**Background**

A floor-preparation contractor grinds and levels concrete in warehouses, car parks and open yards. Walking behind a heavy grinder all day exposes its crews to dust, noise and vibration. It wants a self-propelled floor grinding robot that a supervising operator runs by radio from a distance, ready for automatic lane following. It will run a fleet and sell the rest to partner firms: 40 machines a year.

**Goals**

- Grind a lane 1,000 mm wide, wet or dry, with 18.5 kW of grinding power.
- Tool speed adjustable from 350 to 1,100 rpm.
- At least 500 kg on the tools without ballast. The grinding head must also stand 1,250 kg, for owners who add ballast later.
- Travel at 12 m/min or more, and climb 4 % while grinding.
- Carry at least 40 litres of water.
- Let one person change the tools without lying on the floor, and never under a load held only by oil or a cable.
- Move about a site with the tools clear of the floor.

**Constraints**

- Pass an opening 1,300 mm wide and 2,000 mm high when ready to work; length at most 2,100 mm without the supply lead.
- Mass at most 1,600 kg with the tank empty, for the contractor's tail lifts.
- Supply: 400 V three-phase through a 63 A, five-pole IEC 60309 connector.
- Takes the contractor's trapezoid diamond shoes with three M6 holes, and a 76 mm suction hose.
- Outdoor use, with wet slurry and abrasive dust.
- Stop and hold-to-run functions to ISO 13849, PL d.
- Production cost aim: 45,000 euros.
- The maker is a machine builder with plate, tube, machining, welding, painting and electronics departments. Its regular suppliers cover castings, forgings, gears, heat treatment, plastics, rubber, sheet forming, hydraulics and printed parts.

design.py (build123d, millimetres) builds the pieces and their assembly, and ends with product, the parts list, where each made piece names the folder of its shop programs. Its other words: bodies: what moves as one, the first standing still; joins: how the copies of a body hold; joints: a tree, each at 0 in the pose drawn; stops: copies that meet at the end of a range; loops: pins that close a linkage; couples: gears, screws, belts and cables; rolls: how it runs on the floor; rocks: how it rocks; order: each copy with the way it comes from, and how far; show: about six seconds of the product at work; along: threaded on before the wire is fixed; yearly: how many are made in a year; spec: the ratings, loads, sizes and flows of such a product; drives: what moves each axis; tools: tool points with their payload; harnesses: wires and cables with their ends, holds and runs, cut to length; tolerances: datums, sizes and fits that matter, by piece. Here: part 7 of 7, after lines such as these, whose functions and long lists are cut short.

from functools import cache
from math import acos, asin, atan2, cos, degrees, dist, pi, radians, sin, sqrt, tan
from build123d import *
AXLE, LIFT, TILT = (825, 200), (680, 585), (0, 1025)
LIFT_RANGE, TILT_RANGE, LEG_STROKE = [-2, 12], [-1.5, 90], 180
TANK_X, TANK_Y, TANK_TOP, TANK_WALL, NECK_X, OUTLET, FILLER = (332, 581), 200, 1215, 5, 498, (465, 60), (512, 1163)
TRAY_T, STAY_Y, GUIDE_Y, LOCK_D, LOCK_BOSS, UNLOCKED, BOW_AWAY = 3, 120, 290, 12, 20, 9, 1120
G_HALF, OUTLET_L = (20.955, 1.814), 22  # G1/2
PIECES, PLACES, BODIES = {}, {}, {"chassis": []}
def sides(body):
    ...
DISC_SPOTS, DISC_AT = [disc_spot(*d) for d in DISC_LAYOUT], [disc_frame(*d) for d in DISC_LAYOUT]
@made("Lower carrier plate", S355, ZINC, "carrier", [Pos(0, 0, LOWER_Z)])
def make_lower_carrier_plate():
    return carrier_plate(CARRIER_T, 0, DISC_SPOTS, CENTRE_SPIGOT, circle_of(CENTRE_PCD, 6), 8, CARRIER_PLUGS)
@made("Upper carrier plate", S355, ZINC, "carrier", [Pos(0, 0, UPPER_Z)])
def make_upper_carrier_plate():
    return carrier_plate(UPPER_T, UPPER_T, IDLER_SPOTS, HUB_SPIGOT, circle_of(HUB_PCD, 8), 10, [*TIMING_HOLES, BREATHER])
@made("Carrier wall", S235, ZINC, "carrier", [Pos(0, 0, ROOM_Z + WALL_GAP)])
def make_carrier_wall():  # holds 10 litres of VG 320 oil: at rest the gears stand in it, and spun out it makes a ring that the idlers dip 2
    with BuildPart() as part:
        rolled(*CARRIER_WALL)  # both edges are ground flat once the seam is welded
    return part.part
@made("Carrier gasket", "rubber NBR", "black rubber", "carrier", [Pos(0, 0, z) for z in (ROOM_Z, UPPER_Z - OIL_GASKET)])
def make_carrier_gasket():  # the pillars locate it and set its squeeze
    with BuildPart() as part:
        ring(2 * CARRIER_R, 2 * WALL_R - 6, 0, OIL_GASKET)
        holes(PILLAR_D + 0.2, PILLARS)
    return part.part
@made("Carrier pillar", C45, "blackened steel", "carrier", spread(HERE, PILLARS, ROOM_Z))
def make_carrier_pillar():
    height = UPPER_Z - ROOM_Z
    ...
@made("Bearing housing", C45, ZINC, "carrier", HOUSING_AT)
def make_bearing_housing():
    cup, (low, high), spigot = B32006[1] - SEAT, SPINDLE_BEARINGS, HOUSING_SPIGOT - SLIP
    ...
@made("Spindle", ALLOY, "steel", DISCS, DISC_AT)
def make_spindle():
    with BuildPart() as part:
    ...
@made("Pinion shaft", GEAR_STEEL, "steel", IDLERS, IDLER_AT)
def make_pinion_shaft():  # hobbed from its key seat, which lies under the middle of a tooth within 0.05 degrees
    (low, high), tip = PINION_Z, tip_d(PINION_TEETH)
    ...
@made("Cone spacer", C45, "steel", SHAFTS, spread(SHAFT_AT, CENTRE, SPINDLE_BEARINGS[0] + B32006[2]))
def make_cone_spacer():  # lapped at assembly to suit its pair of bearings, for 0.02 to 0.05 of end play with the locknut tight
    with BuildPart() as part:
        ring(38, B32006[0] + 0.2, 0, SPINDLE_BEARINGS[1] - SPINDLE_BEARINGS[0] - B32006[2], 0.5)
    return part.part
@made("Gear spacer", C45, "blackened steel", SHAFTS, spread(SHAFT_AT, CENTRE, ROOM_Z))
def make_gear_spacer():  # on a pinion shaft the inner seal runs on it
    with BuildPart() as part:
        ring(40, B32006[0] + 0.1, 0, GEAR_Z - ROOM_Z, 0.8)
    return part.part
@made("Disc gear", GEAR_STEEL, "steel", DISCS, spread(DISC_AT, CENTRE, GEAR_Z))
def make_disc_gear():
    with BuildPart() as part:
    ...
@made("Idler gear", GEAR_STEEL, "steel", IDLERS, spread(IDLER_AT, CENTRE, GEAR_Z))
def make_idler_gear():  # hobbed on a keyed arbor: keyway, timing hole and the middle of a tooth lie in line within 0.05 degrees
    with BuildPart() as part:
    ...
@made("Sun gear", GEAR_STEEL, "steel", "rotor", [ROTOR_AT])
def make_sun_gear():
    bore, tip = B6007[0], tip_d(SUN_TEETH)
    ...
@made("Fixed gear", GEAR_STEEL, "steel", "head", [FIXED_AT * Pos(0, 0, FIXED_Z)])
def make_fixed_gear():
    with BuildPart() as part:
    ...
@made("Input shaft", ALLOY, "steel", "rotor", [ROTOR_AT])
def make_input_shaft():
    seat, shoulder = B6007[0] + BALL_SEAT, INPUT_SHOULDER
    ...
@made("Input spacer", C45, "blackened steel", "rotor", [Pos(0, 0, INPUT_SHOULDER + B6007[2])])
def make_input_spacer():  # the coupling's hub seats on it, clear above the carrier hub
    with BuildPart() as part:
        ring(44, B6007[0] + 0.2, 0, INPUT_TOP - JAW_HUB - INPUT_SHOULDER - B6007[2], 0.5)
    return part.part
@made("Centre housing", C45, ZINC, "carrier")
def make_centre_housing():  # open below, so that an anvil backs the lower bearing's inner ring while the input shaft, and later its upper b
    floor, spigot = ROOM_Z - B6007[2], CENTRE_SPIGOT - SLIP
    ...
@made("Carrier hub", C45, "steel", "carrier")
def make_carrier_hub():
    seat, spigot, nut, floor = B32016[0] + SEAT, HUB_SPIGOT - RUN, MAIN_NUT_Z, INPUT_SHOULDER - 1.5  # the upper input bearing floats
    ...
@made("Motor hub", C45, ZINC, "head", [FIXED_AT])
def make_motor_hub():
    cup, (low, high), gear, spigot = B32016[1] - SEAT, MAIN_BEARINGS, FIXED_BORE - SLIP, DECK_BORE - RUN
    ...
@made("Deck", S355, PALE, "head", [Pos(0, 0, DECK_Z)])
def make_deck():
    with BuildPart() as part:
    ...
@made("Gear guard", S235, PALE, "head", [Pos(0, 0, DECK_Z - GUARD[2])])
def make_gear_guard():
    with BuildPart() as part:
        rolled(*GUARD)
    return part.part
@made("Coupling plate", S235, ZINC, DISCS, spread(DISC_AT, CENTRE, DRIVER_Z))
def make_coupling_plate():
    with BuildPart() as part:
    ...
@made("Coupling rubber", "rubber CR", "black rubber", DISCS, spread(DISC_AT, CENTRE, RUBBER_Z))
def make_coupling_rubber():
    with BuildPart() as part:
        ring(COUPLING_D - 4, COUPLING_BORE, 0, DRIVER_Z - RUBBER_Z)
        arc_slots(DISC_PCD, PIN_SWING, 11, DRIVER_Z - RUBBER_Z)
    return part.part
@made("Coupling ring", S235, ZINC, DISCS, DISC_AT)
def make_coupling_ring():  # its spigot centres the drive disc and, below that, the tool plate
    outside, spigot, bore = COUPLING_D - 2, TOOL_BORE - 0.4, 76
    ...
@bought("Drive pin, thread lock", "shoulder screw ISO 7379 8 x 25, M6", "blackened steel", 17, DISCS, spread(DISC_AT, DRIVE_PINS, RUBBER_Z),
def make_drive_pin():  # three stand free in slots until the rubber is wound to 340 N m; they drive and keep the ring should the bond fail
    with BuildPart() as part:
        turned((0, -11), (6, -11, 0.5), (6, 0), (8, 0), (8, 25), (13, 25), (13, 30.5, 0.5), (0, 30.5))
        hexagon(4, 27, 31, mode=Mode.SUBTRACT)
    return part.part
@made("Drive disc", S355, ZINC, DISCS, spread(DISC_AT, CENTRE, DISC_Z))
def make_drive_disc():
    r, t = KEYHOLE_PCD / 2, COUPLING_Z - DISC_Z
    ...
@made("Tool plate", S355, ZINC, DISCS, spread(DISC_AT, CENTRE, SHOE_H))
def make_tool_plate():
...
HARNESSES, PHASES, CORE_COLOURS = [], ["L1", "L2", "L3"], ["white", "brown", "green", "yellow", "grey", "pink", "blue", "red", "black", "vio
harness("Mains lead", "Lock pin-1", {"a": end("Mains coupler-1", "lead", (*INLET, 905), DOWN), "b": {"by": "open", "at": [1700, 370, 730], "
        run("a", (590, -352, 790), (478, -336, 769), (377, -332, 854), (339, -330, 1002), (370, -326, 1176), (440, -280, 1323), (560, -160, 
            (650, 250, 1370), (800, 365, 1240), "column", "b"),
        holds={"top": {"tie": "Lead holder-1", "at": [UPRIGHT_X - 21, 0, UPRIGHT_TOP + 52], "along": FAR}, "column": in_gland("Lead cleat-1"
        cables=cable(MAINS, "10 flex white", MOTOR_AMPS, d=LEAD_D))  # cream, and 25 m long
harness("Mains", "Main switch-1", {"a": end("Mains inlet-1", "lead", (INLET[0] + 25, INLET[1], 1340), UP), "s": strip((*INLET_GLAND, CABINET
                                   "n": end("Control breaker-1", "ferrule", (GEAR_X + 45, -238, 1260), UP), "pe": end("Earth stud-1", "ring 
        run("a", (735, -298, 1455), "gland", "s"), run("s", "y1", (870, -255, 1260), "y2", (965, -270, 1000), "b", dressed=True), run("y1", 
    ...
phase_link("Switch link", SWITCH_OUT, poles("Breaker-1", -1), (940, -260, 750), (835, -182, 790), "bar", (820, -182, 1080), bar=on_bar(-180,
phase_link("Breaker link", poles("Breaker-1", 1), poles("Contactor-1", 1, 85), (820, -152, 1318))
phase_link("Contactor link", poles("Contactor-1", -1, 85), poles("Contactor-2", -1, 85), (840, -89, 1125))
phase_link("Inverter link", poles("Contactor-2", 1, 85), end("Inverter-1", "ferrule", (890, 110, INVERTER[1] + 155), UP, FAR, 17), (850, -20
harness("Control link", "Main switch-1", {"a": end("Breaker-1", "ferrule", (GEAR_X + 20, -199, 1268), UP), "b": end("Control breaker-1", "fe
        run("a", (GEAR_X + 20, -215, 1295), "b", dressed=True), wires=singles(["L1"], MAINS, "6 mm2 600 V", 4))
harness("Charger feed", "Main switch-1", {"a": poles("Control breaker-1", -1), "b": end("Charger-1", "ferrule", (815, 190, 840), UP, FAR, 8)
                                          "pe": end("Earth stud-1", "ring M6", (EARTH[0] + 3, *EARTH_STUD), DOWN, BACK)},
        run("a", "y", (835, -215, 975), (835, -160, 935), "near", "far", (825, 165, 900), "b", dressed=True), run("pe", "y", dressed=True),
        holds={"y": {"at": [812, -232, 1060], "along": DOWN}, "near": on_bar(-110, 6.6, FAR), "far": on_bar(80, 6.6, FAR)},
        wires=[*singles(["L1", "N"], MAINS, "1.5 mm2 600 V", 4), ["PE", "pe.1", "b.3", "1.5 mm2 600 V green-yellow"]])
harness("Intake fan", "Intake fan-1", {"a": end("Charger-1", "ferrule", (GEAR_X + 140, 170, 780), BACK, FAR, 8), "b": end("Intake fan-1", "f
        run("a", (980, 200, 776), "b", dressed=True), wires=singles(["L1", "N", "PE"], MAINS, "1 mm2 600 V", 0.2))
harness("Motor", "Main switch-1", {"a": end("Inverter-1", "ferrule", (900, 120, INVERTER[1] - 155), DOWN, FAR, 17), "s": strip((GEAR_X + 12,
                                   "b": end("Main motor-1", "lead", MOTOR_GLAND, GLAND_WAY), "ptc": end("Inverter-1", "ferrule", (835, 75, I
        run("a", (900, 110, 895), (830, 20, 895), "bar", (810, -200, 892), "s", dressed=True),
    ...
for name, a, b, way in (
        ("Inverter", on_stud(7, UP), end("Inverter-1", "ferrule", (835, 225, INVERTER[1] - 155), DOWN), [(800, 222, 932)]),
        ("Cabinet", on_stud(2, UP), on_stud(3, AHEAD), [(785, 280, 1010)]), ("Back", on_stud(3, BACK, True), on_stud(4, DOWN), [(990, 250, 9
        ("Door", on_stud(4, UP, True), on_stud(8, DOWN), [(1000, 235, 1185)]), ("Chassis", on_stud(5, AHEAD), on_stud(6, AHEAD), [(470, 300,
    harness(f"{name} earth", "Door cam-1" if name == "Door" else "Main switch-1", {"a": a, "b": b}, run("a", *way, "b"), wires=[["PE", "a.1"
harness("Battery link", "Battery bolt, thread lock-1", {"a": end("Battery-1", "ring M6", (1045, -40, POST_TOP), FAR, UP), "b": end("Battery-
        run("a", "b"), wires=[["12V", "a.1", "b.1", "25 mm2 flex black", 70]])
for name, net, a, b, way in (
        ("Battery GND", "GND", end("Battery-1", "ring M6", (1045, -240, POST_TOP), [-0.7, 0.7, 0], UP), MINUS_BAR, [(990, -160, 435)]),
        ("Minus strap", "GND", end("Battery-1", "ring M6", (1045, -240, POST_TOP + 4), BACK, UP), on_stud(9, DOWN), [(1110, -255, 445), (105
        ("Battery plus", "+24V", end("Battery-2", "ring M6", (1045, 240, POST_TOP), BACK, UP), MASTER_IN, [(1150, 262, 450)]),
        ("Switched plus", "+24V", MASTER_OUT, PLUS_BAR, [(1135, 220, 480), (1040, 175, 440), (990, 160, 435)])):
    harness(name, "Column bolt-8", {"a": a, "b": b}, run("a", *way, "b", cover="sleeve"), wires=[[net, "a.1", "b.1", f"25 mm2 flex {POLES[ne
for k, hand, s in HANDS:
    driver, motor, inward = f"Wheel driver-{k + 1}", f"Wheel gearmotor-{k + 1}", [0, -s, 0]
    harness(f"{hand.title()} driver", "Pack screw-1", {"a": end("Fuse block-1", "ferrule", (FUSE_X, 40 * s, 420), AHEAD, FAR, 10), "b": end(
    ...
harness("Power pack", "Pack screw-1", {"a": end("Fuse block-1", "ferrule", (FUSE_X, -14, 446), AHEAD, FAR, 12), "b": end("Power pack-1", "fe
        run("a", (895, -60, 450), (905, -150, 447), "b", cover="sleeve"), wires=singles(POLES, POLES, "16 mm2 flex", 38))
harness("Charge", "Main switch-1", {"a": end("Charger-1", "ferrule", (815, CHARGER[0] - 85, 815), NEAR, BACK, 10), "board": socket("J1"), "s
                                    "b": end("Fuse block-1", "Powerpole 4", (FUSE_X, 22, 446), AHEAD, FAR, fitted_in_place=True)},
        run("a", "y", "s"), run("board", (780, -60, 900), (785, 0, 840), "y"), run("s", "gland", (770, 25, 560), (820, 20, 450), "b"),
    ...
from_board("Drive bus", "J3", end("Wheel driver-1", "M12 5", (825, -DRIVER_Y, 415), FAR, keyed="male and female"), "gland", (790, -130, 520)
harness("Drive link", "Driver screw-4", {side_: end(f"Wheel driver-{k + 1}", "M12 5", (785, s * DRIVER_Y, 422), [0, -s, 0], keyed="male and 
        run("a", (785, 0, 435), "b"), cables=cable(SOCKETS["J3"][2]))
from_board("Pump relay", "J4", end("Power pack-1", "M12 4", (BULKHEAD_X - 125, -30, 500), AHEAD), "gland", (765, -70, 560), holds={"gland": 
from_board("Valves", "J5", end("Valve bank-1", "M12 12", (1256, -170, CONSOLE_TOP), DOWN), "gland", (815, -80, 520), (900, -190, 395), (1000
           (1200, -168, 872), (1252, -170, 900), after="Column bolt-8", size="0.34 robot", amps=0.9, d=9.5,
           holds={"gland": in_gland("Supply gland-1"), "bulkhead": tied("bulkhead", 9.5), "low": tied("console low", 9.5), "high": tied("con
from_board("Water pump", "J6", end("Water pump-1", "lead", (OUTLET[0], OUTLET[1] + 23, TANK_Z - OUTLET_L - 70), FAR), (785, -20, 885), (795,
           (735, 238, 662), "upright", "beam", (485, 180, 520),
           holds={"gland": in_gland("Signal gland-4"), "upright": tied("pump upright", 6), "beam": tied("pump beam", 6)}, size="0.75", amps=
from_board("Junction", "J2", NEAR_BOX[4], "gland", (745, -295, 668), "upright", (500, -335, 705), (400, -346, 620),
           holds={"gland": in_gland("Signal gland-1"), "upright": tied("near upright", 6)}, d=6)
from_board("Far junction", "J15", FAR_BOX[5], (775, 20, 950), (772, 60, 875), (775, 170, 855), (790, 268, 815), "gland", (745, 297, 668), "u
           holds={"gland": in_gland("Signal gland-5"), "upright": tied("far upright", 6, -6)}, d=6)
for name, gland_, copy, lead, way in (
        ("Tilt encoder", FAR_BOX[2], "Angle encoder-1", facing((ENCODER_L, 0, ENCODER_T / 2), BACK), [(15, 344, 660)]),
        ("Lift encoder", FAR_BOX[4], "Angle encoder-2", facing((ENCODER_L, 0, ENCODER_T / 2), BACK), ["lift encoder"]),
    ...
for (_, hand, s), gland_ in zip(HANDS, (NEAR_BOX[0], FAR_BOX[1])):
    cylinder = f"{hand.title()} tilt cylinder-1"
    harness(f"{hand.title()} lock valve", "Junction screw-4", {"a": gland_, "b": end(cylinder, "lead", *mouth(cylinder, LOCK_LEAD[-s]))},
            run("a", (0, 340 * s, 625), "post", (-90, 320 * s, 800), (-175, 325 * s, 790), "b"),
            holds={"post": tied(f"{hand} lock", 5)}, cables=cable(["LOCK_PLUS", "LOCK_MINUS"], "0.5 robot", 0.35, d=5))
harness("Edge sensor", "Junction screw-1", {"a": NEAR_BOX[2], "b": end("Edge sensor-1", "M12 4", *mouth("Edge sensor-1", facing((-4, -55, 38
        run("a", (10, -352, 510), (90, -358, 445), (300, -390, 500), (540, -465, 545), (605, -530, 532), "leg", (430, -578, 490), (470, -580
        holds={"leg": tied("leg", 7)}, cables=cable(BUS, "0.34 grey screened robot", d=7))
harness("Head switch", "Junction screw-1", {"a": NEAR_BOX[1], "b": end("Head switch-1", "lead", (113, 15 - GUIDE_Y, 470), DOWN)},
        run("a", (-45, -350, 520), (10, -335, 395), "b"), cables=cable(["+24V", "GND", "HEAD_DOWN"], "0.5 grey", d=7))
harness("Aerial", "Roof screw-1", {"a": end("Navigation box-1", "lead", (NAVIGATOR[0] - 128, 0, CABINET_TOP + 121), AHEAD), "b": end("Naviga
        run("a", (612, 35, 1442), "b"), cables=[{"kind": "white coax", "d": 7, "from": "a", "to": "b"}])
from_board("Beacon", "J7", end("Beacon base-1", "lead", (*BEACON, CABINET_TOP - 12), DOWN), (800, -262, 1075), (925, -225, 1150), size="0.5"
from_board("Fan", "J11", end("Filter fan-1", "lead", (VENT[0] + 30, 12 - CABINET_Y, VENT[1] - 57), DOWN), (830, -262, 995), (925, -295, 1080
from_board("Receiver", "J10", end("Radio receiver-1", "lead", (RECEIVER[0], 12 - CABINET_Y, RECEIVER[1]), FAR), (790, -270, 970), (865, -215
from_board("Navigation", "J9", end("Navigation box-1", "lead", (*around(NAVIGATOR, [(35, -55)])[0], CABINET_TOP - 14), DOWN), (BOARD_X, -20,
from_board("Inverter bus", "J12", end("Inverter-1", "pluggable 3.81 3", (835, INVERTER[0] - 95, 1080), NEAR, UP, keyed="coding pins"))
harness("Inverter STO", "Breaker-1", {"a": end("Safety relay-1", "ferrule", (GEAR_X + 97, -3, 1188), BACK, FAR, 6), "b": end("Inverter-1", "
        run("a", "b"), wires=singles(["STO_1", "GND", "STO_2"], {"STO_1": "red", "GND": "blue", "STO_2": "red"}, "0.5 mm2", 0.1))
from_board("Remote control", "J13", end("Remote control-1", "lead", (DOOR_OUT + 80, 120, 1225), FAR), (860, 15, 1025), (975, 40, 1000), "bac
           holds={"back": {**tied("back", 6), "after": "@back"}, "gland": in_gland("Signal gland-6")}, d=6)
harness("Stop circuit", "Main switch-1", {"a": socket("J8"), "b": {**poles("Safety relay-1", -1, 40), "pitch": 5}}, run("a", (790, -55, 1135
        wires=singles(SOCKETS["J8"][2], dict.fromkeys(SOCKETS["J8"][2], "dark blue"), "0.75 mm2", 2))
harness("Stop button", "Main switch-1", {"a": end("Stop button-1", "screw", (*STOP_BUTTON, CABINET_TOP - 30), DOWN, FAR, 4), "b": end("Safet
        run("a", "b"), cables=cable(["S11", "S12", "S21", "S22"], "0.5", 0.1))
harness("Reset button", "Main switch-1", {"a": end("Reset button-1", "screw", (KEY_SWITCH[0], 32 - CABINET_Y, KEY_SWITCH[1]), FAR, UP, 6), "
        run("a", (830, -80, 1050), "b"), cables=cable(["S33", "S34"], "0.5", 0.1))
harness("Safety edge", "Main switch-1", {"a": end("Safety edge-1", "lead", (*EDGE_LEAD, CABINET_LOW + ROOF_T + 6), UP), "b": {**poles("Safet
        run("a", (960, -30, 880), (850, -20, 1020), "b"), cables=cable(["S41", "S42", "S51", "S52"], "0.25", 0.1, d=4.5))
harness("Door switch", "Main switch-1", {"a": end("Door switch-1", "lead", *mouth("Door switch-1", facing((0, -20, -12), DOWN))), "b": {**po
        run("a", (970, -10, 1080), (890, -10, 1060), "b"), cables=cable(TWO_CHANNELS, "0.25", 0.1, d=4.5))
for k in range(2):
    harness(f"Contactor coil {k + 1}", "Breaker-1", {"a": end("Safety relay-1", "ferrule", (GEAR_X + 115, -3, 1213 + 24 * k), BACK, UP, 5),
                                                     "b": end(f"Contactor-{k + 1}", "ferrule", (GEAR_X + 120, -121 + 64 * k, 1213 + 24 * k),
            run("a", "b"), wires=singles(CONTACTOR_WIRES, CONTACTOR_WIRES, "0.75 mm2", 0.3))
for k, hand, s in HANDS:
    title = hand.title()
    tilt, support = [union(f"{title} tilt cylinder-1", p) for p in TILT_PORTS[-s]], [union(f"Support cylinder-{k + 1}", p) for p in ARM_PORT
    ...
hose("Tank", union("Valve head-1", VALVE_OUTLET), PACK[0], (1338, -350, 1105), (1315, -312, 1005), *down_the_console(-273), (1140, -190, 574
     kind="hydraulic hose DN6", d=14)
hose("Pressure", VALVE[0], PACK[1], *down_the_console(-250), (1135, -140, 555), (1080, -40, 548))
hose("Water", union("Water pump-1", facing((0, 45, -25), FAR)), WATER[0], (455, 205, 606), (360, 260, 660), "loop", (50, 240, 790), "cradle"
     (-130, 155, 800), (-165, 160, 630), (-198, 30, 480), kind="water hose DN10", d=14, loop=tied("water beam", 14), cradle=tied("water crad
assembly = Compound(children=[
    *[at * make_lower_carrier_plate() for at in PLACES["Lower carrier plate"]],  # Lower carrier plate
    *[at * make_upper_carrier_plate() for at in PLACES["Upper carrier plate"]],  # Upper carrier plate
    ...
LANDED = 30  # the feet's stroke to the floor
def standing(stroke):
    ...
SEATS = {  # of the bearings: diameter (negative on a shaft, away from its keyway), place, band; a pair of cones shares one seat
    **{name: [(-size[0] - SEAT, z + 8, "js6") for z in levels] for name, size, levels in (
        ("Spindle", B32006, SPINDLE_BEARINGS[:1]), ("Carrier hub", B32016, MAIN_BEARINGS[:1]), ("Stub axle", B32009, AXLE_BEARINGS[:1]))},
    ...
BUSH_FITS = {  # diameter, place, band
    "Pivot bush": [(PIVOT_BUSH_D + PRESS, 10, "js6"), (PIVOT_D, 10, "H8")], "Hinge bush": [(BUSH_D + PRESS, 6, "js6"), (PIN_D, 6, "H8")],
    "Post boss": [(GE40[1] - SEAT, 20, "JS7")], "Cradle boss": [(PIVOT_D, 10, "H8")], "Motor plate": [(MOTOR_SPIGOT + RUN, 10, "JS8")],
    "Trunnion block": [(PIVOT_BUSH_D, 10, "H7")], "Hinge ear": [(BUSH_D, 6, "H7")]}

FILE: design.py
product = {
    "name": "Floor grinding robot",
    "yearly": 40,
    "pieces": PIECES,
    "bodies": BODIES,
    "joins": JOINS,
    "joints": JOINTS,
    "stops": STOPS,
    "loops": LOOPS,
    "couples": COUPLES,
    "drives": DRIVES,
    "tools": [{"on": "Drive disc-1", "at": [*DISC_SPOTS[0], 0], "payload_kg": 3}],  # a tool plate with six shoes
    "rolls": {"along": AHEAD, "wheels": [["near wheel", "Tyre-1"], ["far wheel", "Tyre-2"]]},
    "rocks": {"axis": FAR, "centre": at_depth(AXLE), "range": [0, standing(LEG_STROKE)["rock"]]},  # on its tyres, as the feet push its front up
    "harnesses": HARNESSES,
    "order": ORDER,
    "tolerances": {name: {"general": "ISO 2768-mK", "features": [{"at": [d / 2, 0, z], "size": band, "ra": 0.8} for d, z, band in seats]} for name, seats in (SEATS | BUSH_FITS).items()},
    "show": [{"move": {"roll": 400, "carrier": 360}, "seconds": 3, "steady": True},
             {"move": dict.fromkeys(sides("lock pin"), UNLOCKED), "seconds": 0.3},
             {"move": {"bow": BOW_AWAY, **standing(LANDED)}, "seconds": 0.6},
             *[{"move": standing(stroke), "seconds": 0.25, "steady": True} for stroke in range(2 * LANDED, LEG_STROKE + 1, LANDED)],
             {"move": {**standing(LEG_STROKE), "tilt": TILT_RANGE[1]}, "seconds": 1.8}],
    "spec": {"grams": 1313000, "volts": 400, "watts": 18500, "use": "outdoor",
             "loads": [{"on": "Drive disc-1", "newtons": 2050, "way": UP}],
             "flows": [{"of": "water", "bar": 0.06, "in": [NECK_X, 0, TANK_TOP], "out": [OUTLET[0], OUTLET[1] + 42, TANK_Z - OUTLET_L - 25], "bore": 8}]},  # as far as the hoses
}
